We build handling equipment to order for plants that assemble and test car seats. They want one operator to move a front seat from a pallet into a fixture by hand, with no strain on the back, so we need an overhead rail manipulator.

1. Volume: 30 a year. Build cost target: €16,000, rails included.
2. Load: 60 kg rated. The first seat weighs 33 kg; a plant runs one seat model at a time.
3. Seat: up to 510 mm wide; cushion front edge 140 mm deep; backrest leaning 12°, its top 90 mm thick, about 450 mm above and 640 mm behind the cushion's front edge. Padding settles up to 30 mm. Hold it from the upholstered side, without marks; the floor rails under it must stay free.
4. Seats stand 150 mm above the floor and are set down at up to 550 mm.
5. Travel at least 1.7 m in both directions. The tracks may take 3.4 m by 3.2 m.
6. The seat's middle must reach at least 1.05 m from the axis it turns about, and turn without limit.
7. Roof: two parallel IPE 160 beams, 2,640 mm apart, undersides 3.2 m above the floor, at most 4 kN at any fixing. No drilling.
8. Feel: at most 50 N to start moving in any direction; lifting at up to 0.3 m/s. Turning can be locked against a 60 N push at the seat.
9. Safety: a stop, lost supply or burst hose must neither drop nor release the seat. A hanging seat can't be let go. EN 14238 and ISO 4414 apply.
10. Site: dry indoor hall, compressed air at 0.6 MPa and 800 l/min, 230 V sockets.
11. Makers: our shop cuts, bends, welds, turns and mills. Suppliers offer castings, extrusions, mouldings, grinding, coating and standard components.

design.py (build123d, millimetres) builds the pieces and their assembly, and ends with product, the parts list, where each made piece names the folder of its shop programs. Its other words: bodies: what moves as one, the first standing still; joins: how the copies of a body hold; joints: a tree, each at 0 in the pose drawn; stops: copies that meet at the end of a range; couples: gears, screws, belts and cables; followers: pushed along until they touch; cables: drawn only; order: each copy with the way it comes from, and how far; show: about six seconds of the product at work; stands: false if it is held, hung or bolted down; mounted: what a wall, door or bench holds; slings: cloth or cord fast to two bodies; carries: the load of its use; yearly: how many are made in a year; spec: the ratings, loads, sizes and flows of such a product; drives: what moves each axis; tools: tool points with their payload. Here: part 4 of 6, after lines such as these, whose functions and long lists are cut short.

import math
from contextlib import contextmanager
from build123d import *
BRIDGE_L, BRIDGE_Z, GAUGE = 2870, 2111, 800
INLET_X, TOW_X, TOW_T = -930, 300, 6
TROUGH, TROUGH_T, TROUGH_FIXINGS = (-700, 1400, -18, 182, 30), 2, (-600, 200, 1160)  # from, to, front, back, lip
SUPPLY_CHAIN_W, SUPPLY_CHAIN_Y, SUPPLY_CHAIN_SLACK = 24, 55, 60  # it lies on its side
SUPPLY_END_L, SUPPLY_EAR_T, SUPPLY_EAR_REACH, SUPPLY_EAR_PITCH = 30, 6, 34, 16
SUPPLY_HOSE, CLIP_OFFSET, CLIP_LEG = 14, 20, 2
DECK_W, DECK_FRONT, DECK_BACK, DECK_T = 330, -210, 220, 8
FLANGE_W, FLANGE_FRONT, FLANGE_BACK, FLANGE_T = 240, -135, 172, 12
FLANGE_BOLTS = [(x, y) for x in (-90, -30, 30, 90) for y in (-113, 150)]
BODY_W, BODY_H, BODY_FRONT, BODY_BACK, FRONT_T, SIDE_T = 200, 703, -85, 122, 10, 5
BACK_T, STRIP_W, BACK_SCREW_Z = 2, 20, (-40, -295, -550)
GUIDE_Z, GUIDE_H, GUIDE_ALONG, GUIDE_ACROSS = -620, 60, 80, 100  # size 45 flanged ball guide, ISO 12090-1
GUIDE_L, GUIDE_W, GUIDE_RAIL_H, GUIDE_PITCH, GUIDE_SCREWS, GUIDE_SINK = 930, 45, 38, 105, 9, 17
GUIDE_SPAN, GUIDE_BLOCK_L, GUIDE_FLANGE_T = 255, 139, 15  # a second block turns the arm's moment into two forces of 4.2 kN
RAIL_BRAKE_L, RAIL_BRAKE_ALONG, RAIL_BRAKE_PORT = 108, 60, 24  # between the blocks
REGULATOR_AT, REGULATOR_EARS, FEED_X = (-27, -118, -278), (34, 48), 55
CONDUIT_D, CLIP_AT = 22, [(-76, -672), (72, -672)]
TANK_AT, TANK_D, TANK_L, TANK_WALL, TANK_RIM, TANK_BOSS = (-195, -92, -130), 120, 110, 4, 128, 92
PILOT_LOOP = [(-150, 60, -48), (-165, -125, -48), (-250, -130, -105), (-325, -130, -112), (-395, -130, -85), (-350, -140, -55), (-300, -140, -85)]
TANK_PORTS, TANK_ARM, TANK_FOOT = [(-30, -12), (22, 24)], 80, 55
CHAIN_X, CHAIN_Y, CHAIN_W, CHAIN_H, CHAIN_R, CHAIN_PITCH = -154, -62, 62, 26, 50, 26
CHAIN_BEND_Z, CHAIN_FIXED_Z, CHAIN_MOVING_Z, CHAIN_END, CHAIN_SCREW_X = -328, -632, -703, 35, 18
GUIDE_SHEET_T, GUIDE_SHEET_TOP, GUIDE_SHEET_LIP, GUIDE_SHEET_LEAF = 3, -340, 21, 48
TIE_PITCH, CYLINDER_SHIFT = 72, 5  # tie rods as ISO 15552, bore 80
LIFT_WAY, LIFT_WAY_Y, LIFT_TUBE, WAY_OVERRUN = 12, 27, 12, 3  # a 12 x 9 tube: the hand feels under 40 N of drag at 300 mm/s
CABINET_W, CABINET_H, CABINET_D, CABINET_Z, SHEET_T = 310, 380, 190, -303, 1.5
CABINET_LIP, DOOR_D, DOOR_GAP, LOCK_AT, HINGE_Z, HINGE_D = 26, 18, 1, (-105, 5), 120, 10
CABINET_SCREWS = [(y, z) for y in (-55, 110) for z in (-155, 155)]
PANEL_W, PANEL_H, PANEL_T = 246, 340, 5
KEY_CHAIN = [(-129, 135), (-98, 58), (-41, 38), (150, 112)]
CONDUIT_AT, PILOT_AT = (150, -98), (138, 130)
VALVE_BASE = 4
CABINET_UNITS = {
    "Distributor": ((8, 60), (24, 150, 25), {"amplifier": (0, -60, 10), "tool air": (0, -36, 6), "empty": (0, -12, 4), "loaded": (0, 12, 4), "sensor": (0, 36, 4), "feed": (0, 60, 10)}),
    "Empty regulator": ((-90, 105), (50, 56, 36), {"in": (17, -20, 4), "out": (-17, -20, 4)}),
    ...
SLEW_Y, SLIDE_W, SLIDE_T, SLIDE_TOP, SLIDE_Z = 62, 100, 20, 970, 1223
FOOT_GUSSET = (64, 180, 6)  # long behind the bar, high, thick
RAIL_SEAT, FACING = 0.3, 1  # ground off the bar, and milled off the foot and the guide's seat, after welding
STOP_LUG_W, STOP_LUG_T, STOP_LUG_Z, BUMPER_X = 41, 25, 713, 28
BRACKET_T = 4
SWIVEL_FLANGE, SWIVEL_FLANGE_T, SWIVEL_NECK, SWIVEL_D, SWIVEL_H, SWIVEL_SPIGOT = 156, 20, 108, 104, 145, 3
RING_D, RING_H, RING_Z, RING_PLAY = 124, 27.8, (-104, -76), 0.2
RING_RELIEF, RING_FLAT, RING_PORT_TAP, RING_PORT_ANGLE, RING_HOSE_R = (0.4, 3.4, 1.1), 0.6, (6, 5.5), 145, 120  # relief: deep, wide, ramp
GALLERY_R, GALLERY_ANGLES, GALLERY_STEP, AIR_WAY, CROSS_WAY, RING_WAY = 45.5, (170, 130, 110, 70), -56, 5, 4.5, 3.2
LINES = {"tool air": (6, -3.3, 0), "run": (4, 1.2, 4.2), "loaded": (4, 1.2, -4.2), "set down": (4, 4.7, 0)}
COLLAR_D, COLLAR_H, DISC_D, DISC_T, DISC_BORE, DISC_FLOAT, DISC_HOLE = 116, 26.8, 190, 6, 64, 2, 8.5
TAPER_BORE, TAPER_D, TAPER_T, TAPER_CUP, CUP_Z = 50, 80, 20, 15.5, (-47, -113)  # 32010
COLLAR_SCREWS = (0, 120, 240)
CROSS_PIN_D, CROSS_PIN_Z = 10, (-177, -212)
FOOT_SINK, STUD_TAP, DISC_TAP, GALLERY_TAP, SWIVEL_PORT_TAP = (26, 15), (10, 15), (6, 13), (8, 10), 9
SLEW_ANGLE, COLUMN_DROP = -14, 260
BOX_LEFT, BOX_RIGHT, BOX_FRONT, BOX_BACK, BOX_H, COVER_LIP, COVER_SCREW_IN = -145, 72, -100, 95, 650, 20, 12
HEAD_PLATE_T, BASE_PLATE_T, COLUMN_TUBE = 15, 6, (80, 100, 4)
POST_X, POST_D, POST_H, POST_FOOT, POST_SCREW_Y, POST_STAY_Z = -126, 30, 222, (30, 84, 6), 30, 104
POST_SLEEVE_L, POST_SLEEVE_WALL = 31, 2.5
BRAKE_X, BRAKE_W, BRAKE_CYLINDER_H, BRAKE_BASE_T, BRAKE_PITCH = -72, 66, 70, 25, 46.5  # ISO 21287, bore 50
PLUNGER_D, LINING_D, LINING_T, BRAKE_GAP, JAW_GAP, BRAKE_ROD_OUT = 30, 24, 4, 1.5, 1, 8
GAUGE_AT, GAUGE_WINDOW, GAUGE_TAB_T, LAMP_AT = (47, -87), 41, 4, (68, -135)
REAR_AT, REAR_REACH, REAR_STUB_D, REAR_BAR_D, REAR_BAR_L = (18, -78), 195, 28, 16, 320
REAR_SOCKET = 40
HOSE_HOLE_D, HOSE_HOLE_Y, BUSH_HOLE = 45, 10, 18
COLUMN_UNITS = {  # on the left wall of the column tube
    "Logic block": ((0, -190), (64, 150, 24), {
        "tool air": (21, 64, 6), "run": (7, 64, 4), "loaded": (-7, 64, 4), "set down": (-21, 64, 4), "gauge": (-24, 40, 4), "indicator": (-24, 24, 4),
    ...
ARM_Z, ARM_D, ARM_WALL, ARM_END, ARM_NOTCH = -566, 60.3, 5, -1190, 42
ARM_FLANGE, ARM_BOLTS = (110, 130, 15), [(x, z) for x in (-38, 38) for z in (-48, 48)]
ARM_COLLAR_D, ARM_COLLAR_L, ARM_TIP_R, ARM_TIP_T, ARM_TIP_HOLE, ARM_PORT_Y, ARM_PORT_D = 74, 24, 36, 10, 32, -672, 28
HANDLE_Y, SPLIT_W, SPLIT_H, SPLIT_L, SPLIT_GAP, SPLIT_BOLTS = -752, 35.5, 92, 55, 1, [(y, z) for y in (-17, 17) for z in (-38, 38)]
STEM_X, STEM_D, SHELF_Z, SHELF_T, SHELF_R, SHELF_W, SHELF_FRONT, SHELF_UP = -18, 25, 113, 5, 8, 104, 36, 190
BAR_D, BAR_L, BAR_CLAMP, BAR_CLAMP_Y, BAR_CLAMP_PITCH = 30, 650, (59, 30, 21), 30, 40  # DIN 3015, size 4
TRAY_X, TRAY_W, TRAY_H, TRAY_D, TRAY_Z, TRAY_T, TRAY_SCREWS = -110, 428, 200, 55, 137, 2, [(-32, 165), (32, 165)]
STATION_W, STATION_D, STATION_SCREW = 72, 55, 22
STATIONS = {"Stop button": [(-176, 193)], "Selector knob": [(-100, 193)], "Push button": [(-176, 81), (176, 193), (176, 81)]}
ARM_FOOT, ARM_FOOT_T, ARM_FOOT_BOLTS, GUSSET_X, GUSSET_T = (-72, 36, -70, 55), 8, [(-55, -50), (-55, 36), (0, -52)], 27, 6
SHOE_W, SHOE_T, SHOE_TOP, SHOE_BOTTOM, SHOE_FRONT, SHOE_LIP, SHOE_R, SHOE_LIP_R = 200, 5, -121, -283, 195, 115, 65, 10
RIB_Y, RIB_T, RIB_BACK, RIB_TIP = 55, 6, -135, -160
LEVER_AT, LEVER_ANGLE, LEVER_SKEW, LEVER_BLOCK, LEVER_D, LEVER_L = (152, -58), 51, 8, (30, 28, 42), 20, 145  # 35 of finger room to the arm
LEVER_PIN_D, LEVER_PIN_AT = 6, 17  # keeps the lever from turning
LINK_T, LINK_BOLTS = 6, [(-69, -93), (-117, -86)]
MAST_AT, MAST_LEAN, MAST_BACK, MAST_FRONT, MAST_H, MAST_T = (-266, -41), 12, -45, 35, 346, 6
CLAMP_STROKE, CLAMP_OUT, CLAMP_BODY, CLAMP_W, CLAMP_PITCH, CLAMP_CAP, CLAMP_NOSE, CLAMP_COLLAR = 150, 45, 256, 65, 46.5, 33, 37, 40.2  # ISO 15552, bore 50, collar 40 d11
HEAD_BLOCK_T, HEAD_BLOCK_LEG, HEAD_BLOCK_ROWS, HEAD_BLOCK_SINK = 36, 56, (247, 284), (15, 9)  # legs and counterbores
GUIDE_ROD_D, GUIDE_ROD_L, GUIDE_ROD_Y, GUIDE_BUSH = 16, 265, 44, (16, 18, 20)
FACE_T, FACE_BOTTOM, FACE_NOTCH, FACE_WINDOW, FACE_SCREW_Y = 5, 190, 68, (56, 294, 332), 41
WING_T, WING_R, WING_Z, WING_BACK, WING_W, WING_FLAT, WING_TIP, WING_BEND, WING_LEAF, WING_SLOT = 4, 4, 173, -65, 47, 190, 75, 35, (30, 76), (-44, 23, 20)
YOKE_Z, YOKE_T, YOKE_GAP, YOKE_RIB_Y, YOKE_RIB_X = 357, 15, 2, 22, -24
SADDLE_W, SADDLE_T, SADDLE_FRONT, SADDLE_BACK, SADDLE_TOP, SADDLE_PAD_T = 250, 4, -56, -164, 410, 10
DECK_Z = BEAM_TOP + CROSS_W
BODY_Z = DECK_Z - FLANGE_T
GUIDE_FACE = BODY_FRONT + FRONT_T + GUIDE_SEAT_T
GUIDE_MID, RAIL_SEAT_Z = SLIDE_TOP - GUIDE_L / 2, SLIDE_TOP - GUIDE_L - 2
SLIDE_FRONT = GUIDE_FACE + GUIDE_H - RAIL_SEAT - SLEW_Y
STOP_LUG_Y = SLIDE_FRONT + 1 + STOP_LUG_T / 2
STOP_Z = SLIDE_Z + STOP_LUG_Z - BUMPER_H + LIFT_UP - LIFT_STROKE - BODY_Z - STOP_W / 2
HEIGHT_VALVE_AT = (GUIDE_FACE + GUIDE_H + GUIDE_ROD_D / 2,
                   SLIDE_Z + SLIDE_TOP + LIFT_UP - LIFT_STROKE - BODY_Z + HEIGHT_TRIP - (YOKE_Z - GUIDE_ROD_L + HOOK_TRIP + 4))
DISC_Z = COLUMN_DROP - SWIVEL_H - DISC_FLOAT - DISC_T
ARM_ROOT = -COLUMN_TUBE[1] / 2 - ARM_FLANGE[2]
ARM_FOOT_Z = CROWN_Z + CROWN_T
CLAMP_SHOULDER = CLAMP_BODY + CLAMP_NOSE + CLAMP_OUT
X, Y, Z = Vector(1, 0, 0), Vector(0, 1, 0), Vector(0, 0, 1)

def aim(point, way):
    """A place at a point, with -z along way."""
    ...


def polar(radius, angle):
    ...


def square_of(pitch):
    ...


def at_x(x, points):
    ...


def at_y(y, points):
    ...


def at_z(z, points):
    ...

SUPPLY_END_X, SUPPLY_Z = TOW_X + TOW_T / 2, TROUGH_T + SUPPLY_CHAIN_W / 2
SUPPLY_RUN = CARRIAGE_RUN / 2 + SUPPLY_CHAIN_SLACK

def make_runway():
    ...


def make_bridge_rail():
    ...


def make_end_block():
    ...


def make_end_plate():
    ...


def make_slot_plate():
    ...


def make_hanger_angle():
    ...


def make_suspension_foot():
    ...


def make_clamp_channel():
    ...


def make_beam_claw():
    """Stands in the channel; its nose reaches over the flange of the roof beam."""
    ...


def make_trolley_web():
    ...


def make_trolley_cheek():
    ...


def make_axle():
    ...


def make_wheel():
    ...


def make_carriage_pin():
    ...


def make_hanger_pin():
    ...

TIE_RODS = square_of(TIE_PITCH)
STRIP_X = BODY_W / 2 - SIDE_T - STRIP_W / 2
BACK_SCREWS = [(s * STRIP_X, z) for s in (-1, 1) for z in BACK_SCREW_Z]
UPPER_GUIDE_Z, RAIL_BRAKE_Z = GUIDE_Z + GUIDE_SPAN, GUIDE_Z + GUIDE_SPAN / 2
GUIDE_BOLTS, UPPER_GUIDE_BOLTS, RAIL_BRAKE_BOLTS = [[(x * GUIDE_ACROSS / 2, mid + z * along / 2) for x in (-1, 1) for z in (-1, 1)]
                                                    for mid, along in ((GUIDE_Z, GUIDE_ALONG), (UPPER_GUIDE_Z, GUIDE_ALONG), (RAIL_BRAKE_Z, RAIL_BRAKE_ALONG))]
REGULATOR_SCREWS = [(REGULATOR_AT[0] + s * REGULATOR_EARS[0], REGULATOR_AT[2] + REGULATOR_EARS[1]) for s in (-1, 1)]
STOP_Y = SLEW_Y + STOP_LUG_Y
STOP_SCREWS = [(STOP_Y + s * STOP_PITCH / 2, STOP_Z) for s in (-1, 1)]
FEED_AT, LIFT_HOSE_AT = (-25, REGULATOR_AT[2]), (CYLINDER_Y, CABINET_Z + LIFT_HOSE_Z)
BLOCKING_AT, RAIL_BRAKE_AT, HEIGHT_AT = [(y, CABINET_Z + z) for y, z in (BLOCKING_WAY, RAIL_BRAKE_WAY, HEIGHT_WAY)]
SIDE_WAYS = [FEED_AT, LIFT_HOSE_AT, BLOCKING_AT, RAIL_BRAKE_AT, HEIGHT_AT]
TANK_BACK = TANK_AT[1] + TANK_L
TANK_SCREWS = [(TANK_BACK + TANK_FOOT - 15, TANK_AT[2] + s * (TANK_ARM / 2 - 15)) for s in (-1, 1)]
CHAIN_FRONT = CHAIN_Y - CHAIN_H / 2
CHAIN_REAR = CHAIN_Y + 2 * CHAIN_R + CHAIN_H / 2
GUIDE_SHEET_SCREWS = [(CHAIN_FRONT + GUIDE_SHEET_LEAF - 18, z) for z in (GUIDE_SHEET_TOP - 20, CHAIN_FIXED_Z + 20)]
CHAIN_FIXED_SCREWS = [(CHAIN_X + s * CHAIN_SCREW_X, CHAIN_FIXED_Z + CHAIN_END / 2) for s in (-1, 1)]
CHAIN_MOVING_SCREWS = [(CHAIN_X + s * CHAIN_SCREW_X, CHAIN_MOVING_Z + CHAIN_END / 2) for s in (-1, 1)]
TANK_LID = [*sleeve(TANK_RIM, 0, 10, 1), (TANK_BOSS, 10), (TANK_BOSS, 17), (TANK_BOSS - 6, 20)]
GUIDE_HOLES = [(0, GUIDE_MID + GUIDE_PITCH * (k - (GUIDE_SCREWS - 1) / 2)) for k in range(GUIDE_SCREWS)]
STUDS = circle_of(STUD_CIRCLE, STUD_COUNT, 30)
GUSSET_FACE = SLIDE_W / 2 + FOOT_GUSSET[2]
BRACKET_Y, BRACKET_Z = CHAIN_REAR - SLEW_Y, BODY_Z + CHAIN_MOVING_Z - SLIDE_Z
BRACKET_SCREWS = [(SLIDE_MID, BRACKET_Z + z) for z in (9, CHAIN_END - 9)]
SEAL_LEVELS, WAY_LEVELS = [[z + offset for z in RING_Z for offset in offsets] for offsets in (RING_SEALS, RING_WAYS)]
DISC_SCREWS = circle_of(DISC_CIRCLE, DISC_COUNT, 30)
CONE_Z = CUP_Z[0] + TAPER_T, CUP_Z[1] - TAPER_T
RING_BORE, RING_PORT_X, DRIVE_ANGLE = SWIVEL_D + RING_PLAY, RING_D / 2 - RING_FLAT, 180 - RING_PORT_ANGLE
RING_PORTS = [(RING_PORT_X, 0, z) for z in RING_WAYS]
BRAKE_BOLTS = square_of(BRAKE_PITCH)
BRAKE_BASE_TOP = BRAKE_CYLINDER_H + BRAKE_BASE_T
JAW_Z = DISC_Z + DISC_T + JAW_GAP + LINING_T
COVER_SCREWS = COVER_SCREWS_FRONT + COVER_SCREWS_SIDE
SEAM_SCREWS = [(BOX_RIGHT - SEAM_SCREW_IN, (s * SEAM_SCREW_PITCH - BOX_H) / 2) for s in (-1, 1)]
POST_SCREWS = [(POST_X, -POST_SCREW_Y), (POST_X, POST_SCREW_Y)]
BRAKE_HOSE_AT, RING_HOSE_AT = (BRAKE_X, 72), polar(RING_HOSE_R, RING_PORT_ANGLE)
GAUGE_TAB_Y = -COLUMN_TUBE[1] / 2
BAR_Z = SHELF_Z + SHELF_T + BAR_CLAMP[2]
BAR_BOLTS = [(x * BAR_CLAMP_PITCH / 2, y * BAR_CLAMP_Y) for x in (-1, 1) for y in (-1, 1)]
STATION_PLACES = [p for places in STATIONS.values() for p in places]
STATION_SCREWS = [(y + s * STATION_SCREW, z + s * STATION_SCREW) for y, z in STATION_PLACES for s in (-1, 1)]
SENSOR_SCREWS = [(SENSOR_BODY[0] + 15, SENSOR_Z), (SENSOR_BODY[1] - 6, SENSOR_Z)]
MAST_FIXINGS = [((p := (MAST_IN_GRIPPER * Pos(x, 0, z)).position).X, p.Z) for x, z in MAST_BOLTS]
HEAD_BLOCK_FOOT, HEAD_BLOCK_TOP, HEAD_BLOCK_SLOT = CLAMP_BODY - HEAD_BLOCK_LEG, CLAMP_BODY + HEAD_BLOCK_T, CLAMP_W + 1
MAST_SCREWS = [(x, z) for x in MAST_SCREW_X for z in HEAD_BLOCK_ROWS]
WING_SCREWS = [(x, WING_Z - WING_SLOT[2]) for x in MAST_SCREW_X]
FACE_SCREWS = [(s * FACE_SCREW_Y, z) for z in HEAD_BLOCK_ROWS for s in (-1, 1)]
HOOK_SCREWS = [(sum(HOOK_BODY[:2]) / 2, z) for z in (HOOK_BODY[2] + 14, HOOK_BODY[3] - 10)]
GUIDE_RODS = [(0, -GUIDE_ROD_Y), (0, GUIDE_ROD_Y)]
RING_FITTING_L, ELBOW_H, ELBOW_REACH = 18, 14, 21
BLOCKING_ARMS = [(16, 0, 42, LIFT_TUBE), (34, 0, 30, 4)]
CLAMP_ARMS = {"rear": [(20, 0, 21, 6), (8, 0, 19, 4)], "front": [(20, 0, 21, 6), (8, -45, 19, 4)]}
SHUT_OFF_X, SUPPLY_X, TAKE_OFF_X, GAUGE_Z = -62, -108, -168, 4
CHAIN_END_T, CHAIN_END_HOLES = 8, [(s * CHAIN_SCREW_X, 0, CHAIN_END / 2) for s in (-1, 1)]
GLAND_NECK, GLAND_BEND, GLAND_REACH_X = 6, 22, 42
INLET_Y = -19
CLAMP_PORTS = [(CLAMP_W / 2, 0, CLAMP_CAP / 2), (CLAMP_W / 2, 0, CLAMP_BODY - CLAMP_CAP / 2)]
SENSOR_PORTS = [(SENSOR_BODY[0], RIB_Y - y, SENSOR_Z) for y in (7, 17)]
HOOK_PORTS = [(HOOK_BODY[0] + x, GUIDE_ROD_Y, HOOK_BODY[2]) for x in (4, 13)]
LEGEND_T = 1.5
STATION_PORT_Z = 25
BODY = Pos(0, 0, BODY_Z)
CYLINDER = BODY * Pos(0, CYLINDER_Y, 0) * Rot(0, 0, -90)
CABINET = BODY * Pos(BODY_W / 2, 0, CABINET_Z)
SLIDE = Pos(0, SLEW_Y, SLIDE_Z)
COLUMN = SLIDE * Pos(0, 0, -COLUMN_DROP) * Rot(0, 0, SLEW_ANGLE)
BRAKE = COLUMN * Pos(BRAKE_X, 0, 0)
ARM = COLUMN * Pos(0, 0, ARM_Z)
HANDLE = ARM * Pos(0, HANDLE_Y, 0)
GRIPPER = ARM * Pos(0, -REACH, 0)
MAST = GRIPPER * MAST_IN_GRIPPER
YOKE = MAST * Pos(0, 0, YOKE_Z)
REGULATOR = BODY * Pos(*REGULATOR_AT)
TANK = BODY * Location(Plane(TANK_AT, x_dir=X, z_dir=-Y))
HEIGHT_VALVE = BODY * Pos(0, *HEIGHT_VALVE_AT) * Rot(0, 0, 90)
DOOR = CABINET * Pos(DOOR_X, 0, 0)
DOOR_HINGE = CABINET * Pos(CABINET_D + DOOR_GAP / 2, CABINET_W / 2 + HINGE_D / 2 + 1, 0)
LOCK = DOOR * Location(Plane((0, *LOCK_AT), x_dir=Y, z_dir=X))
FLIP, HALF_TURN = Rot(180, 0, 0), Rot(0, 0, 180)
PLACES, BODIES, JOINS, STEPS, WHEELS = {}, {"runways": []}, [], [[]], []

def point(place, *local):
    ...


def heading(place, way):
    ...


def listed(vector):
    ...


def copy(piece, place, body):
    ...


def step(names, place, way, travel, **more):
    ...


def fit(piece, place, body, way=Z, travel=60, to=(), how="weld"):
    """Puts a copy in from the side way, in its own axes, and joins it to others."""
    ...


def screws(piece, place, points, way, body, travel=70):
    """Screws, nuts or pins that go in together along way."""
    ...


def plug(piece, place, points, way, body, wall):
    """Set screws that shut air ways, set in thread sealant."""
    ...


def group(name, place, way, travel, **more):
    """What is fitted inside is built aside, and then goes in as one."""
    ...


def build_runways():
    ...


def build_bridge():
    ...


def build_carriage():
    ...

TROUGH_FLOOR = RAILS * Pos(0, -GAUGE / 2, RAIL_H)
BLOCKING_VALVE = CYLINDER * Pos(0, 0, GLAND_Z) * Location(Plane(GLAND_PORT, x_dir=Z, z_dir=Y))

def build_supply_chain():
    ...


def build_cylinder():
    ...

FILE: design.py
def build_lift():
    guide = Location(Plane((0, SLIDE_FRONT + RAIL_SEAT, 0), x_dir=Z, z_dir=-Y))
    with group("lift", BODY, -Z, 300):
        flange = fit("Body flange", BODY, "carriage")
        front = fit("Body front", BODY, "carriage", -Y, to=flange)
        fit("Guide seat", BODY, "carriage", Y, to=front)
        fit("Valve tab", HEIGHT_VALVE, "carriage", X, to=front)
        sides = [fit(f"Body side {name}", BODY * Pos(s * (BODY_W - SIDE_T) / 2, 0, 0), "carriage", s * X, to=(flange, front)) for name, s in (("left", -1), ("right", 1))]
        for s, side in zip((-1, 1), sides):
            fit("Body strip", BODY * Pos(s * STRIP_X, BODY_BACK - BACK_T, 0), "carriage", Y, to=side)
        for y, z in SIDE_WAYS:
            fit("Hose bush", BODY * aim((BODY_W / 2 - SIDE_T, y, z), X), "carriage", travel=30, to=sides[1], how="press")
        fit("Hose bush", BODY * aim((FEED_X, BODY_FRONT, FEED_AT[1]), Y), "carriage", travel=30, to=front, how="press")
        for piece, z in (("Guide block", GUIDE_Z), ("Rail brake", RAIL_BRAKE_Z), ("Upper guide block", UPPER_GUIDE_Z)):
            fit(piece, SLIDE * Pos(0, 0, BODY_Z + z - SLIDE_Z) * guide, "carriage", -Z, 250)
        screws("Countersunk screw M12x35", BODY, at_y(BODY_FRONT, GUIDE_BOLTS), Y, "carriage")
        screws("Cap screw M10x25", BODY, at_y(GUIDE_FACE + GUIDE_FLANGE_T, UPPER_GUIDE_BOLTS + RAIL_BRAKE_BOLTS), -Y, "carriage", 200)
        fit("Hook valve", HEIGHT_VALVE, "carriage", X, 200)
        screws("Cap screw M4x12", HEIGHT_VALVE, at_y(RIB_Y + MAST_T, HOOK_SCREWS), -Y, "carriage")
        with group("slide", BODY, -Z, 950):
            bar = fit("Slide bar", SLIDE, "slide")
            foot = fit("Slide foot", SLIDE, "slide", -Z, to=bar)
            for s in (-1, 1):
                fit("Foot gusset", SLIDE * Pos(s * (SLIDE_W + FOOT_GUSSET[2]) / 2, 0, 0), "slide", s * X, to=(bar, foot))
                fit("Stop lug", SLIDE * Pos(s * SLIDE_W / 2, STOP_LUG_Y, STOP_LUG_Z + STOP_LUG_T / 2) * Rot(0, 90 - 90 * s, 0), "slide", X, to=bar)
            for s in (-1, 1):
                screws("Bumper", SLIDE, [(s * (SLIDE_W / 2 + BUMPER_X), STOP_LUG_Y, STOP_LUG_Z + STOP_LUG_T)], -Z, "slide")
                screws("Bumper", SLIDE, [(s * (SLIDE_W / 2 + BUMPER_X), STOP_LUG_Y, STOP_LUG_Z)], Z, "slide")
            fit("Chain bracket", SLIDE, "slide", -X)
            screws("Button screw M6x16", SLIDE, at_x(-GUSSET_FACE - BRACKET_T, BRACKET_SCREWS), X, "slide")
            fit("Guide rail", SLIDE * Pos(0, 0, GUIDE_MID) * guide, "slide")
            screws("Cap screw M12x35", SLIDE, at_y(guide.position.Y - GUIDE_RAIL_H + GUIDE_SINK, GUIDE_HOLES), Y, "slide")
            with group("lift cylinder", BODY, Y, 200):
                build_cylinder()
            screws("Cap screw M16x30", SLIDE, [(0, CYLINDER_SHIFT, FOOT_SINK[1])], Z, "slide")
        screws("Cap screw M10x25", CYLINDER, at_z(FLANGE_T, TIE_RODS), -Z, "carriage")
        screws("Silencer", CYLINDER, [(0, 0, 0)], -Z, "carriage")
        for s in (-1, 1):
            stop = BODY * Pos(s * (BODY_W / 2 - SIDE_T), STOP_Y, STOP_Z) * Rot(0, 0, 90 - 90 * s)
            STEPS[-1].append({"put": [copy("Stop block", stop, "carriage")], "path": [[0, 0, -150], [s * 100, 0, 0]]})
            screws("Button screw M8x20", BODY, at_x(s * BODY_W / 2, STOP_SCREWS), -s * X, "carriage")
        fit("Body back", BODY, "carriage", Y)
        screws("Button screw M5x8", BODY, at_y(BODY_BACK, BACK_SCREWS), -Y, "carriage")
    screws("Bolt M12x20", BODY, at_z(FLANGE_T + DECK_T, FLANGE_BOLTS), -Z, "carriage")


def unit_place(place, units, name, out):
    """Where an air unit stands on a wall whose outside is toward out, along x."""
    (u, v), _, _ = units[name]
    return place * Location(Plane((0, out * u, v), x_dir=out * Y, z_dir=out * X))


def fit_gauge(name, place, body):
    parts = [copy(f"{name} gauge", place, body), copy(f"{name} dial", place * Pos(0, 0, 32), body)]
    step(parts, place, Z, 60)
    JOINS.append([*parts, "press"])


def mount_units(place, units, out, body):
    for name, (_, (_, length, _), _) in units.items():
        seat = unit_place(place, units, name, out)
        fit(name, seat, body, travel=120)
        screws("Cap screw M4x8", seat, [(0, s * (length / 2 + 7), VALVE_BASE) for s in (-1, 1)], -Z, body, 120)


CABINET_WALL_X = SHEET_T + PANEL_T
CABINET_WALL, COLUMN_WALL = CABINET * Pos(CABINET_WALL_X, 0, 0), COLUMN * Pos(-COLUMN_TUBE[0] / 2, 0, 0)
CONDUIT_GLAND = CABINET * Pos(*CONDUIT_AT, -CABINET_H / 2) * FLIP
TANK_ELBOW = TANK * Pos(*TANK_PORTS[0], TANK_LID[-1][1]) * Rot(0, 0, 150)


def build_air_supply():
    with group("cabinet", CABINET, X, 250):
        shell = fit("Cabinet shell", CABINET, "carriage")
        fit("Cabinet roof", CABINET * Pos(0, 0, CABINET_H / 2 - SHEET_T), "carriage", to=shell)
        fit("Cabinet floor", CABINET * Pos(0, 0, -CABINET_H / 2), "carriage", -Z, to=shell)
        for z in (-HINGE_Z, HINGE_Z):
            fit("Hinge pin half", DOOR_HINGE * Pos(0, 0, z), "carriage", Y, to=shell)
        fit("Grommet", CABINET * aim((0, *PILOT_AT), X), "carriage", to=shell, how="snap", travel=30)
        fit("Conduit gland", CONDUIT_GLAND, "carriage")
        screws("Gland nut", CABINET, [(*CONDUIT_AT, SHEET_T - CABINET_H / 2)], -Z, "carriage", 30)
        with group("valve panel", CABINET, X, 250):
            fit("Valve panel", CABINET * Pos(SHEET_T, 0, 0), "carriage")
            mount_units(CABINET_WALL, CABINET_UNITS, 1, "carriage")
    screws("Cap screw M5x12", CABINET_WALL, at_x(0, CABINET_SCREWS), -X, "carriage", 220)
    with group("door", DOOR, Z, 0, turn={"at": listed(DOOR_HINGE.position), "axis": listed(Z), "angle": 45}, path=[[0, 0, 17], [100, 0, 0]]):
        door = fit("Cabinet door", DOOR, "door")
        fit("Door tab", DOOR, "door", -X, to=door)
        for z in (-HINGE_Z, HINGE_Z):
            fit("Hinge socket half", DOOR_HINGE * Pos(0, 0, z) * FLIP, "door", -Y, to=door)
        step([copy("Lock barrel", LOCK, "door"), copy("Lock plug", LOCK, "lock")], LOCK, Z, 60)
        fit("Lock nut", LOCK * Pos(0, 0, -SHEET_T) * FLIP, "door")
        fit("Lock cam", LOCK, "lock", -Z, to="Lock plug-1", how="press")
    with group("reservoir", TANK, -X, 150):
        shell = fit("Reservoir shell", TANK, "carriage")
        fit("Reservoir lid", TANK, "carriage", to=shell)
        fit("Reservoir bracket", BODY * Pos(TANK_AT[0], TANK_BACK, TANK_AT[2]), "carriage", Y, to=shell)
        fit("Small elbow", TANK_ELBOW, "carriage")
        screws("Port plug", TANK, [(*TANK_PORTS[1], TANK_LID[-1][1])], -Z, "carriage")
    screws("Cap screw M5x10", BODY, at_x(-BODY_W / 2 - SIDE_T, TANK_SCREWS), X, "carriage", 200)
    fit("Chain guide", BODY, "carriage", -X, 120)
    screws("Cap screw M5x8", BODY, at_x(-BODY_W / 2 - GUIDE_SHEET_T, GUIDE_SHEET_SCREWS), X, "carriage", 120)
    with group("energy chain", BODY, -X, 150):
        step([copy("Energy chain", BODY * Pos(CHAIN_X, CHAIN_Y + CHAIN_R, CHAIN_BEND_Z), "carriage"), copy("Chain end", BODY * Pos(CHAIN_X, CHAIN_FRONT, CHAIN_FIXED_Z), "carriage"),
              copy("Chain end", BODY * Pos(CHAIN_X, CHAIN_REAR, CHAIN_MOVING_Z) * HALF_TURN, "slide")], BODY, Z, 0)
    screws("Button screw M5x20", BODY, at_y(CHAIN_FRONT - GUIDE_SHEET_T, CHAIN_FIXED_SCREWS), Y, "carriage")
    screws("Lock nut M5", BODY, at_y(CHAIN_FRONT + CHAIN_END_T, CHAIN_FIXED_SCREWS), -Y, "carriage", 25)
    screws("Button screw M5x20", BODY, at_y(CHAIN_REAR + BRACKET_T, CHAIN_MOVING_SCREWS), -Y, "slide")
    screws("Lock nut M5", BODY, at_y(CHAIN_REAR - CHAIN_END_T, CHAIN_MOVING_SCREWS), Y, "slide", 25)
    step([copy("Filter regulator", REGULATOR, "carriage"), copy("Shut-off knob", REGULATOR * aim((SHUT_OFF_X - 8, -24, 8), Y) * Rot(0, 0, 45), "carriage")], BODY, -Y, 120)
    screws("Cap screw M6x12", BODY, at_y(BODY_FRONT - 3, REGULATOR_SCREWS), Y, "carriage", 120)
    gauge = REGULATOR * Location(Plane((0, -28, GAUGE_Z), x_dir=X, z_dir=-Y))
    fit_gauge("Supply", gauge, "carriage")
    for x, z in CLIP_AT:
        fit("Conduit clip", BODY * Location(Plane((x, BODY_FRONT, z), x_dir=X, z_dir=-Y)), "carriage")
    screws("Button screw M6x10", BODY, at_y(BODY_FRONT - CLIP_LEG, CLIP_AT), Y, "carriage")


RING_SIDE = Rot(0, 0, SLEW_ANGLE + RING_PORT_ANGLE)
RINGS = [SLIDE * Pos(0, 0, z) * RING_SIDE for z in RING_Z]
RING_FITTINGS = [ring * aim(port, -X) for ring in RINGS for port in RING_PORTS]
SWIVEL_ELBOWS = [SLIDE * Rot(0, 0, angle) * Location(Plane((SWIVEL_FLANGE / 2, 0, -SWIVEL_FLANGE_T / 2), x_dir=Z, z_dir=X)) for angle in GALLERY_ANGLES]

def build_swivel():
    """The flange's nuts are torqued with a socket before the rings and the disc go on."""
    screws("Stud M10x55", SLIDE, at_z(13 - 55, STUDS), Z, "slide")
    spindle = SLIDE * Rot(0, 0, SLEW_ANGLE)
    with group("swivel", SLIDE, -Z, 120):
        housing = fit("Swivel housing", SLIDE, "slide")
        plug("Set screw M8x8", SLIDE, [(*polar(GALLERY_R, angle), SWIVEL_SPIGOT) for angle in GALLERY_ANGLES], -Z, "slide", housing)
        upper, lower = SLIDE * Pos(0, 0, CUP_Z[0]), SLIDE * Pos(0, 0, CUP_Z[1]) * FLIP
        for seat in (upper, lower):
            fit("Taper bearing cup", seat, "slide", to=housing, how="press")
        with group("spindle", SLIDE, -Z, 160):
            shaft = fit("Spindle", spindle, "tool")
            fit("Taper bearing cone", lower, "tool", -Z, 140, to=shaft, how="press")
        fit("Taper bearing cone", upper, "tool", to=shaft, how="press")
        fit("Spindle locknut", SLIDE * Pos(0, 0, CONE_Z[0]), "tool")
        fit("Shaft seal", SLIDE * Pos(0, 0, -SWIVEL_H), "slide", -Z, 110, to=housing, how="press")
    screws("Lock nut M10", SLIDE, at_z(-SWIVEL_FLANGE_T, STUDS), Z, "slide", 220)
    for z in reversed(SEAL_LEVELS):
        fit("Swivel O-ring", SLIDE * Pos(0, 0, z), "slide", -Z, 180)
    for ring in reversed(RINGS):
        fit("Air ring", ring, "tool", -Z, 180)
    fit("Swivel collar", SLIDE * Pos(0, 0, -SWIVEL_H), "slide", -Z, 120)
    for angle in COLLAR_SCREWS:
        screws("Set screw M5x6", SLIDE * Rot(0, 0, angle), [(SWIVEL_D / 2 + 6, 0, COLLAR_H / 2 - SWIVEL_H)], -X, "slide", 20)
    fit("Brake disc", SLIDE * Pos(0, 0, DISC_Z - COLUMN_DROP), "brake disc", -Z, 110)
    screws("Shoulder screw", SLIDE, at_z(-SWIVEL_H, DISC_SCREWS), Z, "slide", 110)
    for (tube, _, _), elbow, fitting in zip(LINES.values(), SWIVEL_ELBOWS, RING_FITTINGS):
        fit("Elbow" if tube == 6 else "Small elbow", elbow, "slide")
        fit("Ring fitting" if tube == 6 else "Ring pilot fitting", fitting, "tool")


BRAKE_PORT = BRAKE * Location(Plane((0, 32.5, 9), x_dir=X, z_dir=Y))
TOOL_GAUGE = COLUMN * Location(Plane((GAUGE_AT[0], GAUGE_TAB_Y - GAUGE_TAB_T, GAUGE_AT[1]), x_dir=X, z_dir=-Y))
REAR = COLUMN * Location(Plane((REAR_AT[0], COLUMN_TUBE[1] / 2, REAR_AT[1]), x_dir=-X, z_dir=Y))
LAMP = COLUMN * Location(Plane((BOX_RIGHT, *LAMP_AT), x_dir=Y, z_dir=X))


def build_column():
    with group("column", COLUMN, -Z, 120):
        head = fit("Column head", COLUMN, "tool")
        neck = fit("Column neck", COLUMN, "tool", to=head)
        tube = fit("Column tube", COLUMN, "tool", -Z, to=head)
        fit("Arm pad", ARM, "tool", -Y, to=tube)
        fit("Gauge tab", COLUMN, "tool", -Y, to=tube)
        fit("Rear socket", REAR, "tool", to=tube)
        fit("Column base", COLUMN, "tool", -Z, to=tube)
        mount_units(COLUMN_WALL, COLUMN_UNITS, -1, "tool")
        fit_gauge("Tool", TOOL_GAUGE, "tool")
        fit("Gauge adaptor", TOOL_GAUGE * Pos(0, 0, -GAUGE_TAB_T) * FLIP, "tool", travel=130)
    for pin in screws("Cross pin", COLUMN, [(0, 32.5, COLUMN_DROP + z) for z in CROSS_PIN_Z], Y, "tool", 120):
        JOINS.extend([[pin, neck, "press"], [pin, "Spindle-1", "press"]])
    with group("slew brake", BRAKE, -X, 120):
        base = fit("Brake base", BRAKE, "tool")
        claw = fit("Brake claw", BRAKE, "tool", to=base)
        fit("Brake lining", BRAKE * Pos(0, 0, JAW_Z - LINING_T), "tool", X, to=claw, how="glue")
        with group("brake cylinder", BRAKE, -Z, 60):
            step([copy("Brake cylinder", BRAKE, "tool"), copy("Brake rod", BRAKE, "brake pad")], BRAKE, Z, 0)
            plunger = fit("Brake plunger", BRAKE * Pos(0, 0, BRAKE_CYLINDER_H + BRAKE_ROD_OUT), "brake pad")
            fit("Brake lining", BRAKE * Pos(0, 0, DISC_Z - BRAKE_GAP - LINING_T), "brake pad", to=plunger, how="glue")
            fit("Brake fitting", BRAKE_PORT, "tool")
        screws("Button screw M8x35", BRAKE, at_z(BRAKE_BASE_TOP, BRAKE_BOLTS), -Z, "tool")
    screws("Cap screw M8x25", BRAKE, at_z(-HEAD_PLATE_T, BRAKE_BOLTS), Z, "tool", 40)
    with group("hose post", COLUMN, -X, 60):
        foot = fit("Post foot", COLUMN * Pos(POST_X, 0, 0), "tool")
        post = fit("Hose post", COLUMN * Pos(POST_X, 0, 0), "tool", to=foot)
        for z in RING_Z:
            fit("Drive pin", COLUMN * aim((POST_X - POST_D / 2, 0, COLUMN_DROP + z), -X), "tool", travel=100, to=post)
        fit("Post sleeve", COLUMN * aim((POST_X + POST_D / 2, 0, POST_STAY_Z), X), "tool", to=post)
        fit("Post plug", COLUMN * Pos(POST_X, 0, POST_FOOT[2] + POST_H), "tool", to=post, how="press")
    screws("Cap screw M6x16", COLUMN, at_z(POST_FOOT[2], POST_SCREWS), -Z, "tool")
    screws("Cap screw M6x40", COLUMN, [(POST_X + POST_D / 2 - POST_SLEEVE_L, 0, POST_STAY_Z)], X, "tool")
    for x, y in (RING_HOSE_AT, BRAKE_HOSE_AT):
        fit("Long hose bush", COLUMN * aim((x, y, -HEAD_PLATE_T), Z), "tool", travel=30, to=head, how="press")


def build_arm():
    with group("arm", ARM, -Y, 150):
        tube = fit("Arm tube", ARM, "tool")
        collar = fit("Arm collar", ARM * aim((0, ARM_ROOT - ARM_FLANGE[2], 0), Y), "tool", -Z, to=tube)
        fit("Arm flange", ARM, "tool", Y, to=collar)
        tip = fit("Arm tip", GRIPPER, "tool", -Y, to=tube)
        foot = fit("Arm foot", GRIPPER, "tool", -Z, to=tip)
        for s in (-1, 1):
            fit("Arm gusset", GRIPPER * Pos(s * GUSSET_X, 0, 0), "tool", -Y, to=(tip, foot))
        fit("Tip bush", ARM * aim((0, ARM_END - ARM_TIP_T, 0), Y), "tool", to=tip, how="press")
        fit("Arm grommet", ARM * Pos(0, ARM_PORT_Y, 0), "tool", -X, to=tube, how="press")
    face = ARM_ROOT - ARM_FLANGE[2]
    screws("Washer M12", ARM, at_y(face, ARM_BOLTS), Y, "tool")
    screws("Cap screw M12x30", ARM, at_y(face - 2.5, ARM_BOLTS), Y, "tool")
    with group("side cover", COLUMN, X, 260):
        cover = fit("Side cover", COLUMN, "tool")
        for seat in at_y(BOX_FRONT + SHEET_T, SEAM_SCREWS):
            fit("Cover tab", COLUMN * Pos(*seat), "tool", -Y, to=cover)
        fit("Indicator legend", LAMP, "tool")
        fit("Indicator", LAMP * Pos(0, 0, LEGEND_T), "tool")
        fit("Indicator nut", LAMP * Pos(0, 0, -SHEET_T) * FLIP, "tool", travel=30)
    with group("rear handle", COLUMN, Y, 100):
        arm = fit("Rear stub", REAR, "tool")
        bar = fit("Rear bar", COLUMN * Pos(REAR_AT[0], REAR_REACH, REAR_AT[1]), "tool", -Z, to=arm)
        fit("Rear grip", COLUMN * Pos(REAR_AT[0], REAR_REACH, REAR_AT[1] - 20) * FLIP, "tool", travel=320, to=bar, how="press")
    screws("Cap screw M10x25", REAR, [(REAR_SOCKET / 2, 0, REAR_SOCKET / 2)], -X, "tool")
    fit("Front cover", COLUMN, "tool", -X, 260)
    screws("Button screw M4x10", COLUMN, at_y(BOX_FRONT, SEAM_SCREWS), Y, "tool")
    screws("Button screw M5x10", COLUMN, at_z(SHEET_T, COVER_SCREWS), -Z, "tool", 40)
    screws("Cap screw M5x8", COLUMN, at_z(-BOX_H - SHEET_T, COVER_SCREWS), Z, "tool")


def station_place(y, z):
    return HANDLE * Location(Plane((TRAY_X, y, z), x_dir=Y, z_dir=X))


def build_handlebar():
    bar_place = HANDLE * Pos(0, 0, BAR_Z)
    with group("handlebar", HANDLE, -X, 120):
        base = fit("Clamp base", HANDLE * HALF_TURN, "tool")
        stem = fit("Handle stem", HANDLE * Pos(STEM_X, 0, 0), "tool", to=base)
        fit("Handle shelf", HANDLE, "tool", to=stem)
        with group("button tray", HANDLE, -X, 120):
            fit("Button tray", HANDLE * Pos(TRAY_X, 0, TRAY_Z), "tool")
            for operator, places in STATIONS.items():
                for y, z in places:
                    box = station_place(y, z)
                    step([copy("Control station", box, "tool"), copy(operator, box * Pos(0, 5, STATION_D), "tool"), copy("Legend plate", box * Pos(0, 0, STATION_D), "tool")], box, Z, 80)
            screws("Button screw M4x10", HANDLE, at_x(TRAY_X - TRAY_T, STATION_SCREWS), X, "tool", 80)
        screws("Button screw M5x8", HANDLE, at_x(TRAY_X - TRAY_T, TRAY_SCREWS), X, "tool", 80)
        halves = [fit("Bar clamp", bar_place * Pos(0, s * BAR_CLAMP_Y, 0) * FLIP, "tool", -Z, 140) for s in (-1, 1)]
        bar = fit("Handlebar", bar_place, "tool", travel=140, to=halves, how="clamp")
        for s in (-1, 1):
            fit("Bar clamp", bar_place * Pos(0, s * BAR_CLAMP_Y, 0), "tool", travel=120, to=bar, how="clamp")
        screws("Cap screw M6x55", HANDLE, at_z(BAR_Z + BAR_CLAMP[2], BAR_BOLTS), -Z, "tool", 140)
        screws("Lock nut M6", HANDLE, at_z(SHELF_Z, BAR_BOLTS), Z, "tool", 30)
        for s in (-1, 1):
            fit("Bar grip", bar_place * aim((0, s * (BAR_L / 2 - 170), 0), -s * Y), "tool", travel=200, to=bar, how="press")
    cap = fit("Clamp cap", HANDLE, "tool", X)
    screws("Cap screw M8x50", HANDLE, at_x(SPLIT_W, SPLIT_BOLTS), -X, "tool")
    JOINS.extend([[base, "Arm tube-1", "clamp"], [cap, "Arm tube-1", "clamp"]])


CLAMP_ELBOWS = [MAST * Location(Plane(port, x_dir=way, z_dir=X)) for port, way in zip(CLAMP_PORTS, (Z, Y - Z))]


def build_gripper():
    with group("gripper", GRIPPER, -Z, 60):
        shoe = fit("Shoe", GRIPPER, "tool")
        ribs = [fit(piece, GRIPPER * Pos(0, y, 0), "tool", to=shoe, travel=120) for piece, y in (("Shoe rib", -RIB_Y - RIB_T), ("Lever rib", RIB_Y))]
        fit("Shoe crown", GRIPPER, "tool", to=ribs)
        fit("Shoe hood", GRIPPER, "tool", X, 80, to=(shoe, *ribs))
        fit("Shoe pad", GRIPPER * Pos(SHOE_LIP + 2, 0, SHOE_BOTTOM + SHOE_T), "tool", -X, 200, to=shoe, how="glue")
        aside = [heading(GRIPPER, way) for way in (-10 * Y, -28 * Z, -250 * X)]
        STEPS[-1].append({"put": [copy("Seat sensor", GRIPPER, "tool")], "path": [listed(way) for way in aside]})
        screws("Cap screw M4x12", GRIPPER, at_y(RIB_Y + RIB_T, SENSOR_SCREWS), -Y, "tool")
        with group("mast", MAST, Z, 120):
            block = fit("Head block", MAST, "tool")
            for x, y in GUIDE_RODS:
                for z, way in ((HEAD_BLOCK_FOOT, -Z), (HEAD_BLOCK_TOP - GUIDE_BUSH[2], Z)):
                    fit("Guide bush", MAST * Pos(x, y, z), "tool", way, to=block, how="press")
            step([copy("Clamp cylinder", MAST, "tool"), copy("Clamp rod", MAST, "saddle")], MAST, -Z, 200)
            screws("Cap screw M8x40", MAST, at_z(HEAD_BLOCK_TOP - HEAD_BLOCK_SINK[1], square_of(CLAMP_PITCH)), -Z, "tool")
            fit("Jam nut M16", MAST * Pos(0, 0, CLAMP_SHOULDER), "saddle")
            for s, y in ((-1, -RIB_Y - MAST_T), (1, RIB_Y)):
                outside = s * (RIB_Y + MAST_T)
                fit("Mast side", MAST * Pos(0, y, 0), "tool", s * Y)
                screws("Cap screw M6x16", MAST, at_y(outside, MAST_SCREWS), -s * Y, "tool")
                if s > 0:
                    fit("Hook valve", MAST, "tool", -X)
                    screws("Countersunk screw M4x12", MAST, at_y(outside, HOOK_SCREWS), -Y, "tool")
                fit("Wing", MAST * Pos(0, outside, WING_Z) * Rot(90 - 90 * s, 0, 0), "tool", Y)
                screws("Button screw M6x10", MAST, at_y(outside + s * WING_T, WING_SCREWS), -s * Y, "tool")
            fit("Mast face", MAST, "tool", X)
            screws("Button screw M5x12", MAST, at_x(MAST_FRONT + FACE_T, FACE_SCREWS), -X, "tool")
            for piece, elbow in zip(("Clamp elbow", "Clamp check valve"), CLAMP_ELBOWS):
                fit(piece, elbow, "tool")
        for s, y in ((-1, -RIB_Y - RIB_T - LINK_T), (1, RIB_Y + RIB_T)):
            fit("Link plate", GRIPPER * Pos(0, y, 0), "tool", s * Y)
            screws("Button screw M10x25", GRIPPER, at_y(s * (RIB_Y + RIB_T + LINK_T), LINK_BOLTS + MAST_FIXINGS), -s * Y, "tool")
            screws("Lock nut M10", GRIPPER, at_y(s * RIB_Y, LINK_BOLTS + MAST_FIXINGS), s * Y, "tool", 25)
    screws("Washer M10", GRIPPER, at_z(ARM_FOOT_Z + ARM_FOOT_T, ARM_FOOT_BOLTS), -Z, "tool", 100)
    screws("Bolt M10x20", GRIPPER, at_z(ARM_FOOT_Z + ARM_FOOT_T + 2, ARM_FOOT_BOLTS), -Z, "tool", 100)
    lever = GRIPPER * Pos(LEVER_AT[0], RIB_Y, LEVER_AT[1]) * Rot(0, LEVER_ANGLE - 90, 0)
    with group("lever", GRIPPER, Z, 200):
        block = fit("Lever block", lever, "tool")
        axis = lever * Pos(0, -LEVER_BLOCK[1] / 2, LEVER_BLOCK[2] - LEVER_BLOCK[0] / 2) * Rot(LEVER_SKEW, 0, 0)
        bar = fit("Lever bar", axis, "tool", to=block)
        fit("Lever grip", axis * Pos(0, 0, 5), "tool", travel=180, to=bar, how="press")
    screws("Button screw M10x25", GRIPPER, at_y(RIB_Y + RIB_T, [LEVER_AT]), -Y, "tool")
    fit("Lever pin", lever * aim((0, RIB_T - 20, LEVER_PIN_AT), -Y), "tool", to=(ribs[1], block), how="press")
    seat = [copy("Seat cushion", GRIPPER, "tool"), copy("Seat back", MAST, "tool"), copy("Seat frame", GRIPPER, "tool")]
    step(seat, GRIPPER, -X - 0.1 * Z, 600)
    with group("saddle", MAST, Z, 360):
        yoke = fit("Yoke", YOKE, "saddle")
        saddle = fit("Saddle", YOKE, "saddle", -X, to=yoke)
        for s in (-1, 1):
            fit("Yoke rib", YOKE * Pos(0, s * YOKE_RIB_Y, 0), "saddle", to=(yoke, saddle))
        fit("Saddle pad", MAST * Pos(0, 0, SADDLE_TOP - SADDLE_T), "saddle", -Z, to=saddle, how="glue")
        for x, y in GUIDE_RODS:
            fit("Guide rod", YOKE * Pos(x, y, 0), "saddle", -Z)
        screws("Cap screw M8x30", YOKE, at_z(YOKE_T, GUIDE_RODS), -Z, "saddle")
        coupling = fit("Rod coupling", YOKE, "saddle")
        fit("Circlip 25", YOKE * Pos(0, 0, -1.25), "saddle", -Z, 30, to=coupling, how="snap")


for build in (build_runways, build_bridge, build_carriage, build_supply_chain, build_lift, build_air_supply, build_swivel, build_column, build_arm, build_handlebar, build_gripper):
    build()


# ======== Hoses

HOSES = []
RUBBER, TUBE = "black rubber", "black plastic"
BEND = 3.3  # least bend radius, in diameters


def port(place, units, name, key, out=1):
    """The floor of a push-in port, the way out of it, and its tube."""
    (_, (_, _, high), ports), seat = units[name], unit_place(place, units, name, out)
    u, v, tube = ports[key]
    return point(seat, u, v, high - 8), heading(seat, Z), tube


def lay(d, *runs, finish=RUBBER, wide=0):
    """A hose through runs (body, corners); it is rounded at the corners, up to a wide radius where there is room, and hangs free from one run to the next."""
    through = []
    for body, corners in runs:
        legs = [b - a for a, b in zip(corners, corners[1:])]
        marks = [(corners[0], legs[0].normalized())]
        for corner, a, b in zip(corners[1:], legs, legs[1:]):
            half = math.tan(math.radians(a.get_angle(b)) / 2)
            reach = max(BEND * d * half, min(wide * half, a.length / 2, b.length / 2))
            marks += [(corner - a.normalized() * reach, a.normalized()), (corner + b.normalized() * reach, b.normalized())]
        marks.append((corners[-1], legs[-1].normalized()))
        through += [[body, listed(p), listed(way)] for (p, way), (before, _) in zip(marks, [(None, None), *marks]) if before is None or (p - before).length > 0.5]
    HOSES.append({"d": d, "finish": finish, "through": through})


def abreast(corners, offset):
    """The corners of a tube that keeps its place in a bundle; offset: at the start."""
    ways, points = [(b - a).normalized() for a, b in zip(corners, corners[1:])], [corners[0] + offset]
    for corner, a, b in zip(corners[1:], ways, ways[1:]):
        mitre = (a + b).normalized()
        points.append(corner + offset - a * offset.dot(mitre) / a.dot(mitre))
        offset -= mitre * 2 * offset.dot(mitre)
    return [*points, corners[-1] + offset]


def socket(place, arm, out):
    """The corners into a push-in socket of a banjo, from out beyond its mouth."""
    z, angle, reach, _ = arm
    return path(place, (*polar(reach + out, angle), z), (*polar(reach - 10, angle), z))


def path(place, *corners):
    return [point(place, *corner) for corner in corners]


def leave(start, rise):
    return [start[0], start[0] + start[1] * rise]


def jumper(body, start, end, rise):
    """An arch between two ports of one wall; rise: from the first port."""
    top = leave(start, rise)[1]
    lay(start[2], (body, [start[0], top, end[0] + end[1] * (top - end[0]).dot(end[1]), end[0]]), finish=TUBE)


def height_path(out):
    """The corners from the cabinet's back to the height valve, in front of the guide rail; out: 0 for the tube to the valve, 1 for the one from it."""
    (y, z), shift, (u, v, mouth), drop = HEIGHT_AT, 8 * out - 4, HOOK_PORTS[out], 13.5
    low = HEIGHT_VALVE_AT[1] + mouth - drop
    return [*path(BODY, (BODY_W / 2 - SIDE_T, y + shift, z), (82, y + shift, z), (52, shift - 64, low), (-14, shift - 64, low)),
            *path(HEIGHT_VALVE, (u, v, mouth - drop), (u, v, mouth + 9))]


def pipe_supply():
    out, back, x = SUPPLY_CHAIN_Y, SUPPLY_CHAIN_Y + 2 * CHAIN_R, SUPPLY_END_X
    turn, inlet, lane = x + SUPPLY_END_L + SUPPLY_RUN + CHAIN_R, point(REGULATOR, SUPPLY_X, 0, 10), TROUGH[3] + 46
    lay(SUPPLY_HOSE, ("bridge", path(TROUGH_FLOOR, (INLET_X + 10, INLET_Y, 15), (40, INLET_Y, 15), (100, 0, 18), (170, out, SUPPLY_Z), (turn, out, SUPPLY_Z), (turn, back, SUPPLY_Z), (turn - 60, back, SUPPLY_Z))),
        ("carriage", [*path(TROUGH_FLOOR, (x + 50, back, SUPPLY_Z), (x - 25, back, SUPPLY_Z), (x - 75, back + 5, 58), (x - 110, lane, 58), (x - 110, lane, -40)),
                      *path(Pos(), (x - 110, lane - GAUGE / 2, DECK_Z + 30), (-215, lane - GAUGE / 2, DECK_Z + 30), (-215, -170, DECK_Z - 70)), inlet + Vector(0, -22, 150), inlet + Z * 80, inlet]))


def pipe_cabinet():
    def at(name, key):
        return port(CABINET_WALL, CABINET_UNITS, name, key)

    def through_back(start, rise, way):
        """From a port, over the panel and out by a bush; way: its place on the body."""
        corners = leave(start, rise)
        return [*corners, point(BODY, corners[1].X, *way)]

    lay(10, ("carriage", [*through_back(at("Distributor", "feed"), 70, FEED_AT), *path(BODY, (FEED_X, *FEED_AT), (FEED_X, REGULATOR_AT[1], FEED_AT[1]))]))
    for start, end, rise in (
            (("Distributor", "empty"), ("Empty regulator", "in"), 100), (("Distributor", "loaded"), ("Loaded regulator", "in"), 42), (("Distributor", "sensor"), ("Supply sensor", "sense"), 32),
            (("Distributor", "amplifier"), ("Flow amplifier", "in"), 74), (("Empty regulator", "out"), ("Selector valve", "empty"), 85), (("Loaded regulator", "out"), ("Selector valve", "loaded"), 30),
            (("Selector valve", "out"), ("Flow amplifier", "pilot"), 70), (("Flow amplifier", "out"), ("Lowering valve", "in"), 54), (("Lowering valve", "line"), ("Line sensor", "sense"), 30),
            (("Lowering valve", "weight"), ("Set-down sensor", "sense"), 90), (("Set-down sensor", "heavy"), ("Lowering valve", "pilot"), 80), (("Selector valve", "unloaded"), ("Set-down sensor", "in"), 32),
            (("Lock valve", "free"), ("Selector valve", "free"), 36), (("Line sensor", "lock"), ("Lock valve", "in"), 86), (("Supply sensor", "out"), ("Line sensor", "in"), 26)):
        jumper("carriage", at(*start), at(*end), rise)
    main, pilot = [socket(BLOCKING_VALVE, arm, 30) for arm in BLOCKING_ARMS]
    lay(LIFT_TUBE, ("carriage", [*through_back(at("Lowering valve", "out"), 54, LIFT_HOSE_AT), point(BODY, FEED_X - 1, *LIFT_HOSE_AT), *main]), finish=TUBE)
    lay(4, ("carriage", [*through_back(at("Line sensor", "out"), 28, BLOCKING_AT), point(BODY, STRIP_X - 8, *BLOCKING_AT), *pilot]), finish=TUBE)
    brake = GUIDE_FACE + GUIDE_H - RAIL_BRAKE_PORT, RAIL_BRAKE_Z
    lay(4, ("carriage", [*through_back(at("Lock valve", "brake"), 30, RAIL_BRAKE_AT), *path(BODY, (STRIP_X - 8, *RAIL_BRAKE_AT), (STRIP_X - 8, *brake), (33, *brake))]), finish=TUBE)
    lay(4, ("carriage", [*through_back(at("Set-down sensor", "light"), 48, (HEIGHT_AT[0] - 4, HEIGHT_AT[1])), *height_path(0)]), finish=TUBE)
    lay(4, ("carriage", [*leave(at("Selector valve", "reservoir"), 150), *path(CABINET, (CABINET_WALL_X + 166, *PILOT_AT), (-BODY_W - 40, *PILOT_AT)), *path(BODY, *PILOT_LOOP),
                         *path(TANK_ELBOW, (ELBOW_REACH + 25, 0, ELBOW_H), (8, 0, ELBOW_H))]))
    lay(3, ("door", path(DOOR, *at_x(2, KEY_CHAIN))), finish="zinc steel", wide=60)


def pipe_lift():
    """The four lines: through the conduit and the energy chain to the swivel."""
    level, floor, y = CABINET_Z - CABINET_H / 2 - GLAND_NECK - GLAND_BEND, CLIP_AT[0][1] - CLIP_OFFSET, CONDUIT_AT[1]
    gland_x, front, rear, crest = BODY_W / 2 + CONDUIT_AT[0], CHAIN_Y + 2.5, CHAIN_Y + 2 * CHAIN_R - 2.5, CHAIN_BEND_Z + CHAIN_R - 2.5
    conduit = [(gland_x - GLAND_BEND - 4, y, level), (158, y, level), (130, y, floor), (CHAIN_X + 34, y, floor), (CHAIN_X + 2, y + 18, floor + 30)]
    lay(CONDUIT_D, ("carriage", path(BODY, *conduit)))
    middle = path(BODY, (gland_x, y, level + 2 * GLAND_BEND), (gland_x, y, level), *conduit[1:], (CHAIN_X, front, CHAIN_FIXED_Z - 13), (CHAIN_X, front, crest), (CHAIN_X, rear, crest), (CHAIN_X, rear, CHAIN_BEND_Z - 50))
    sources = ("Distributor", "tool air"), ("Supply sensor", "in"), ("Selector valve", "pilot"), None  # set down comes from the height valve
    for (d, u, v), source, elbow, angle, low in zip(LINES.values(), sources, SWIVEL_ELBOWS, GALLERY_ANGLES, (13, 21, 16, 27)):
        bundle = abreast(middle, Vector(u, v, 0))
        end, z = bundle[-1], BRACKET_Z - low
        x, y = end.X, end.Y - SLEW_Y
        round_foot = [(*polar(SWIVEL_FLANGE / 2 + 32, a), z) for a in (140, 100) if a > angle + 20]
        if source:
            start = port(CABINET_WALL, CABINET_UNITS, *source)
            rise = leave(start, bundle[0].X - start[0].X)
        else:
            rise = [*height_path(1)[::-1], *path(BODY, (bundle[0].X, HEIGHT_AT[0] + 4, HEIGHT_AT[1]), (bundle[0].X, -68, CABINET_Z - 87))]
        lay(d, ("carriage", [*rise, bundle[0] + Z * 30, *bundle]),
            ("slide", [*path(SLIDE, (x, y, BRACKET_Z + CHAIN_END), (x, y, z), *round_foot), *path(elbow, (z + SWIVEL_FLANGE_T / 2, 0, ELBOW_H), (8, 0, ELBOW_H))]), finish=TUBE, wide=BEND * CONDUIT_D)


def pipe_tool():
    def at(name, key):
        return port(COLUMN_WALL, COLUMN_UNITS, name, key, -1)

    def along_arm(rise, high, side, end):
        """Down the column, into its tube and along the arm, in a lane of its own."""
        x, y = -COLUMN_TUBE[0] / 2 - 16 - rise, HOSE_HOLE_Y + side
        return path(ARM, (x, y, 80), (x, y, high), (side, y, high), (side, end, high))

    for (key, (d, u, v)), z, rise in zip(LINES.items(), WAY_LEVELS, (44, 56, 62, 68)):
        down = path(SLIDE * RING_SIDE, (RING_PORT_X + 8, 0, z), (RING_PORT_X + 28, 0, z), (RING_HOSE_R + u, v, z), (RING_HOSE_R + u, v, -COLUMN_DROP - 35))
        lay(d, ("tool", [*down, *leave(at("Logic block", key), rise)[::-1]]), finish=TUBE)
    for key, end, rise in (("brake air", ("Brake valve", "in"), 40), ("brake", ("Brake valve", "pilot"), 28), ("clamp air", ("Clamp valve", "in"), 44), ("open", ("Clamp valve", "open"), 34), ("shut", ("Clamp valve", "shut"), 26)):
        jumper("tool", at("Logic block", key), at(*end), rise)
    (x, z), back = GAUGE_AT, LAMP_AT[0]
    lay(4, ("tool", [*leave(at("Logic block", "gauge"), 26), *path(COLUMN, (-82, back, z - 25), (x, back, z - 25), (x, 20, z), (x, GAUGE_TAB_Y + 12, z))]), finish=TUBE)
    lay(4, ("tool", [*leave(at("Logic block", "indicator"), 36), *path(COLUMN, (-92, *LAMP_AT), (BOX_RIGHT - 8, *LAMP_AT))]), finish=TUBE)
    lay(6, ("tool", [*leave(at("Brake valve", "out"), 46), *path(COLUMN, (-102, 80, -300), (BRAKE_X, 80, -80), (*BRAKE_HOSE_AT, -45), (*BRAKE_HOSE_AT, 9)), point(BRAKE_PORT, 0, 0, 10)]), finish=TUBE)
    tip = ARM_END + 70
    for s, (key, (main, _)), elbow in zip((-1, 1), CLAMP_ARMS.items(), CLAMP_ELBOWS):
        loop = [(s * 4, -5, 6), (s * 4, -62 - s * 4, 6), (-88 - s * 4, -62 - s * 4, 6), (-130 - s * 5, 40, 10), (-165 - s * 8, 45 + s * 4, 110)]
        lay(6, ("tool", [*leave(at("Clamp valve", key), 42 - 4 * s), *along_arm(42 - 4 * s, 14, s * 4, tip), *path(GRIPPER, *loop), *socket(elbow, main, 44 - 10 * s)]))
    rear, front = [socket(elbow, arms[1], 10) for elbow, arms in zip(CLAMP_ELBOWS, CLAMP_ARMS.values())]
    lay(4, ("tool", [rear[1], front[1]]), finish=TUBE)
    (x, seat_in, z), (_, seat_out, _) = SENSOR_PORTS
    hook_in, hook_out = [path(MAST, (u, v, low), (u, v, w + 9)) for (u, v, w), low in zip(HOOK_PORTS, (14, 24))]
    lay(4, ("tool", [*leave(at("Logic block", "sensor air"), 74), *along_arm(74, -14, 4, tip),
                     *path(GRIPPER, (3, -5, -5), (3, -65, -5), (-88, -65, -18), (-88, 25, -45), (-88, 25, -100), (40, 25, -100), (80, seat_in, -104), (110, seat_in, z), (x + 9, seat_in, z))]), finish=TUBE)
    lay(4, ("tool", [*path(GRIPPER, (x + 9, seat_out, z), (-150, seat_out, z)), point(MAST, 40, seat_out, 14), *hook_in]), finish=TUBE)
    lay(4, ("tool", [*leave(at("Logic block", "sensor"), 80), *along_arm(80, -14, -4, tip),
                     *path(GRIPPER, (-3, -5, -5), (-3, -58, -5), (-100, -58, -8), (-140, GUIDE_ROD_Y, -14)), point(MAST, 40, GUIDE_ROD_Y, 24), *hook_out]), finish=TUBE)
    x, port_y, half, pitch = TRAY_X + STATION_PORT_Z, ARM_PORT_Y - HANDLE_Y, STATION_W / 2 - 8, 2.1
    (stop, selector, left, upper, lower) = STATION_PLACES
    lanes = [(u * pitch, v * pitch) for u in (1, -1) for v in (-1, 1)]
    for keys, rise, high, corners in (
            (("left air", "left button", "stop", "knob"), 54, 5.2, [(x + 8, port_y, 5.2), (x, 15, 52), (x, -90, 58), (x, left[0] + 55, left[1]), (x, left[0] + half, left[1])]),
            (("right air", "lower button", "upper button"), 64, -5.2, [(x + 15, port_y, -5.2), (x, lower[0], 5), (x, lower[0], lower[1] - half)])):
        middle = [*along_arm(rise, high, 8, ARM_PORT_Y), *path(HANDLE, *corners)]
        for key, (u, v) in zip(keys, lanes):
            lay(4, ("tool", [*leave(at("Logic block", key), rise - u), *abreast(middle, heading(ARM, Vector(u, v, 0)))]), wide=30)
    for count, across, corners in (
            (3, Y, [(x, left[0], left[1] + half), (x, stop[0], stop[1] - half)]), (2, Z, [(x, stop[0] + half, stop[1]), (x, selector[0] - half, selector[1])]),
            (2, Z, [(x, upper[0] - half, upper[1]), (x, upper[0] - 75, upper[1]), (x, lower[0] - 75, lower[1]), (x, lower[0] - half, lower[1])])):
        for u, v in lanes[:count]:
            lay(4, ("tool", abreast(path(HANDLE, *corners), heading(HANDLE, X * u + across * v))), wide=30)


for pipe in (pipe_supply, pipe_cabinet, pipe_lift, pipe_tool):
    pipe()


def copies(name, piece):
    return [place * piece for place in PLACES[name]]


if __name__ == "__main__":
    assembly = Compound(children=[
        *copies("Runway", make_runway()),  # Runway
        *copies("Bridge rail", make_bridge_rail()),  # Bridge rail
        *copies("End block", make_end_block()),  # End block
        *copies("End plate", make_end_plate()),  # End plate
        *copies("Slot plate", make_slot_plate()),  # Slot plate
        *copies("Hanger angle", make_hanger_angle()),  # Hanger angle
        *copies("Suspension foot", make_suspension_foot()),  # Suspension foot
        *copies("Clamp channel", make_clamp_channel()),  # Clamp channel
        *copies("Beam claw", make_beam_claw()),  # Beam claw
        *copies("Trolley web", make_trolley_web()),  # Trolley web
        *copies("Trolley cheek", make_trolley_cheek()),  # Trolley cheek
        *copies("Axle", make_axle()),  # Axle
        *copies("Wheel", make_wheel()),  # Wheel
        *copies("Carriage pin", make_carriage_pin()),  # Carriage pin
        *copies("Hanger pin", make_hanger_pin()),  # Hanger pin
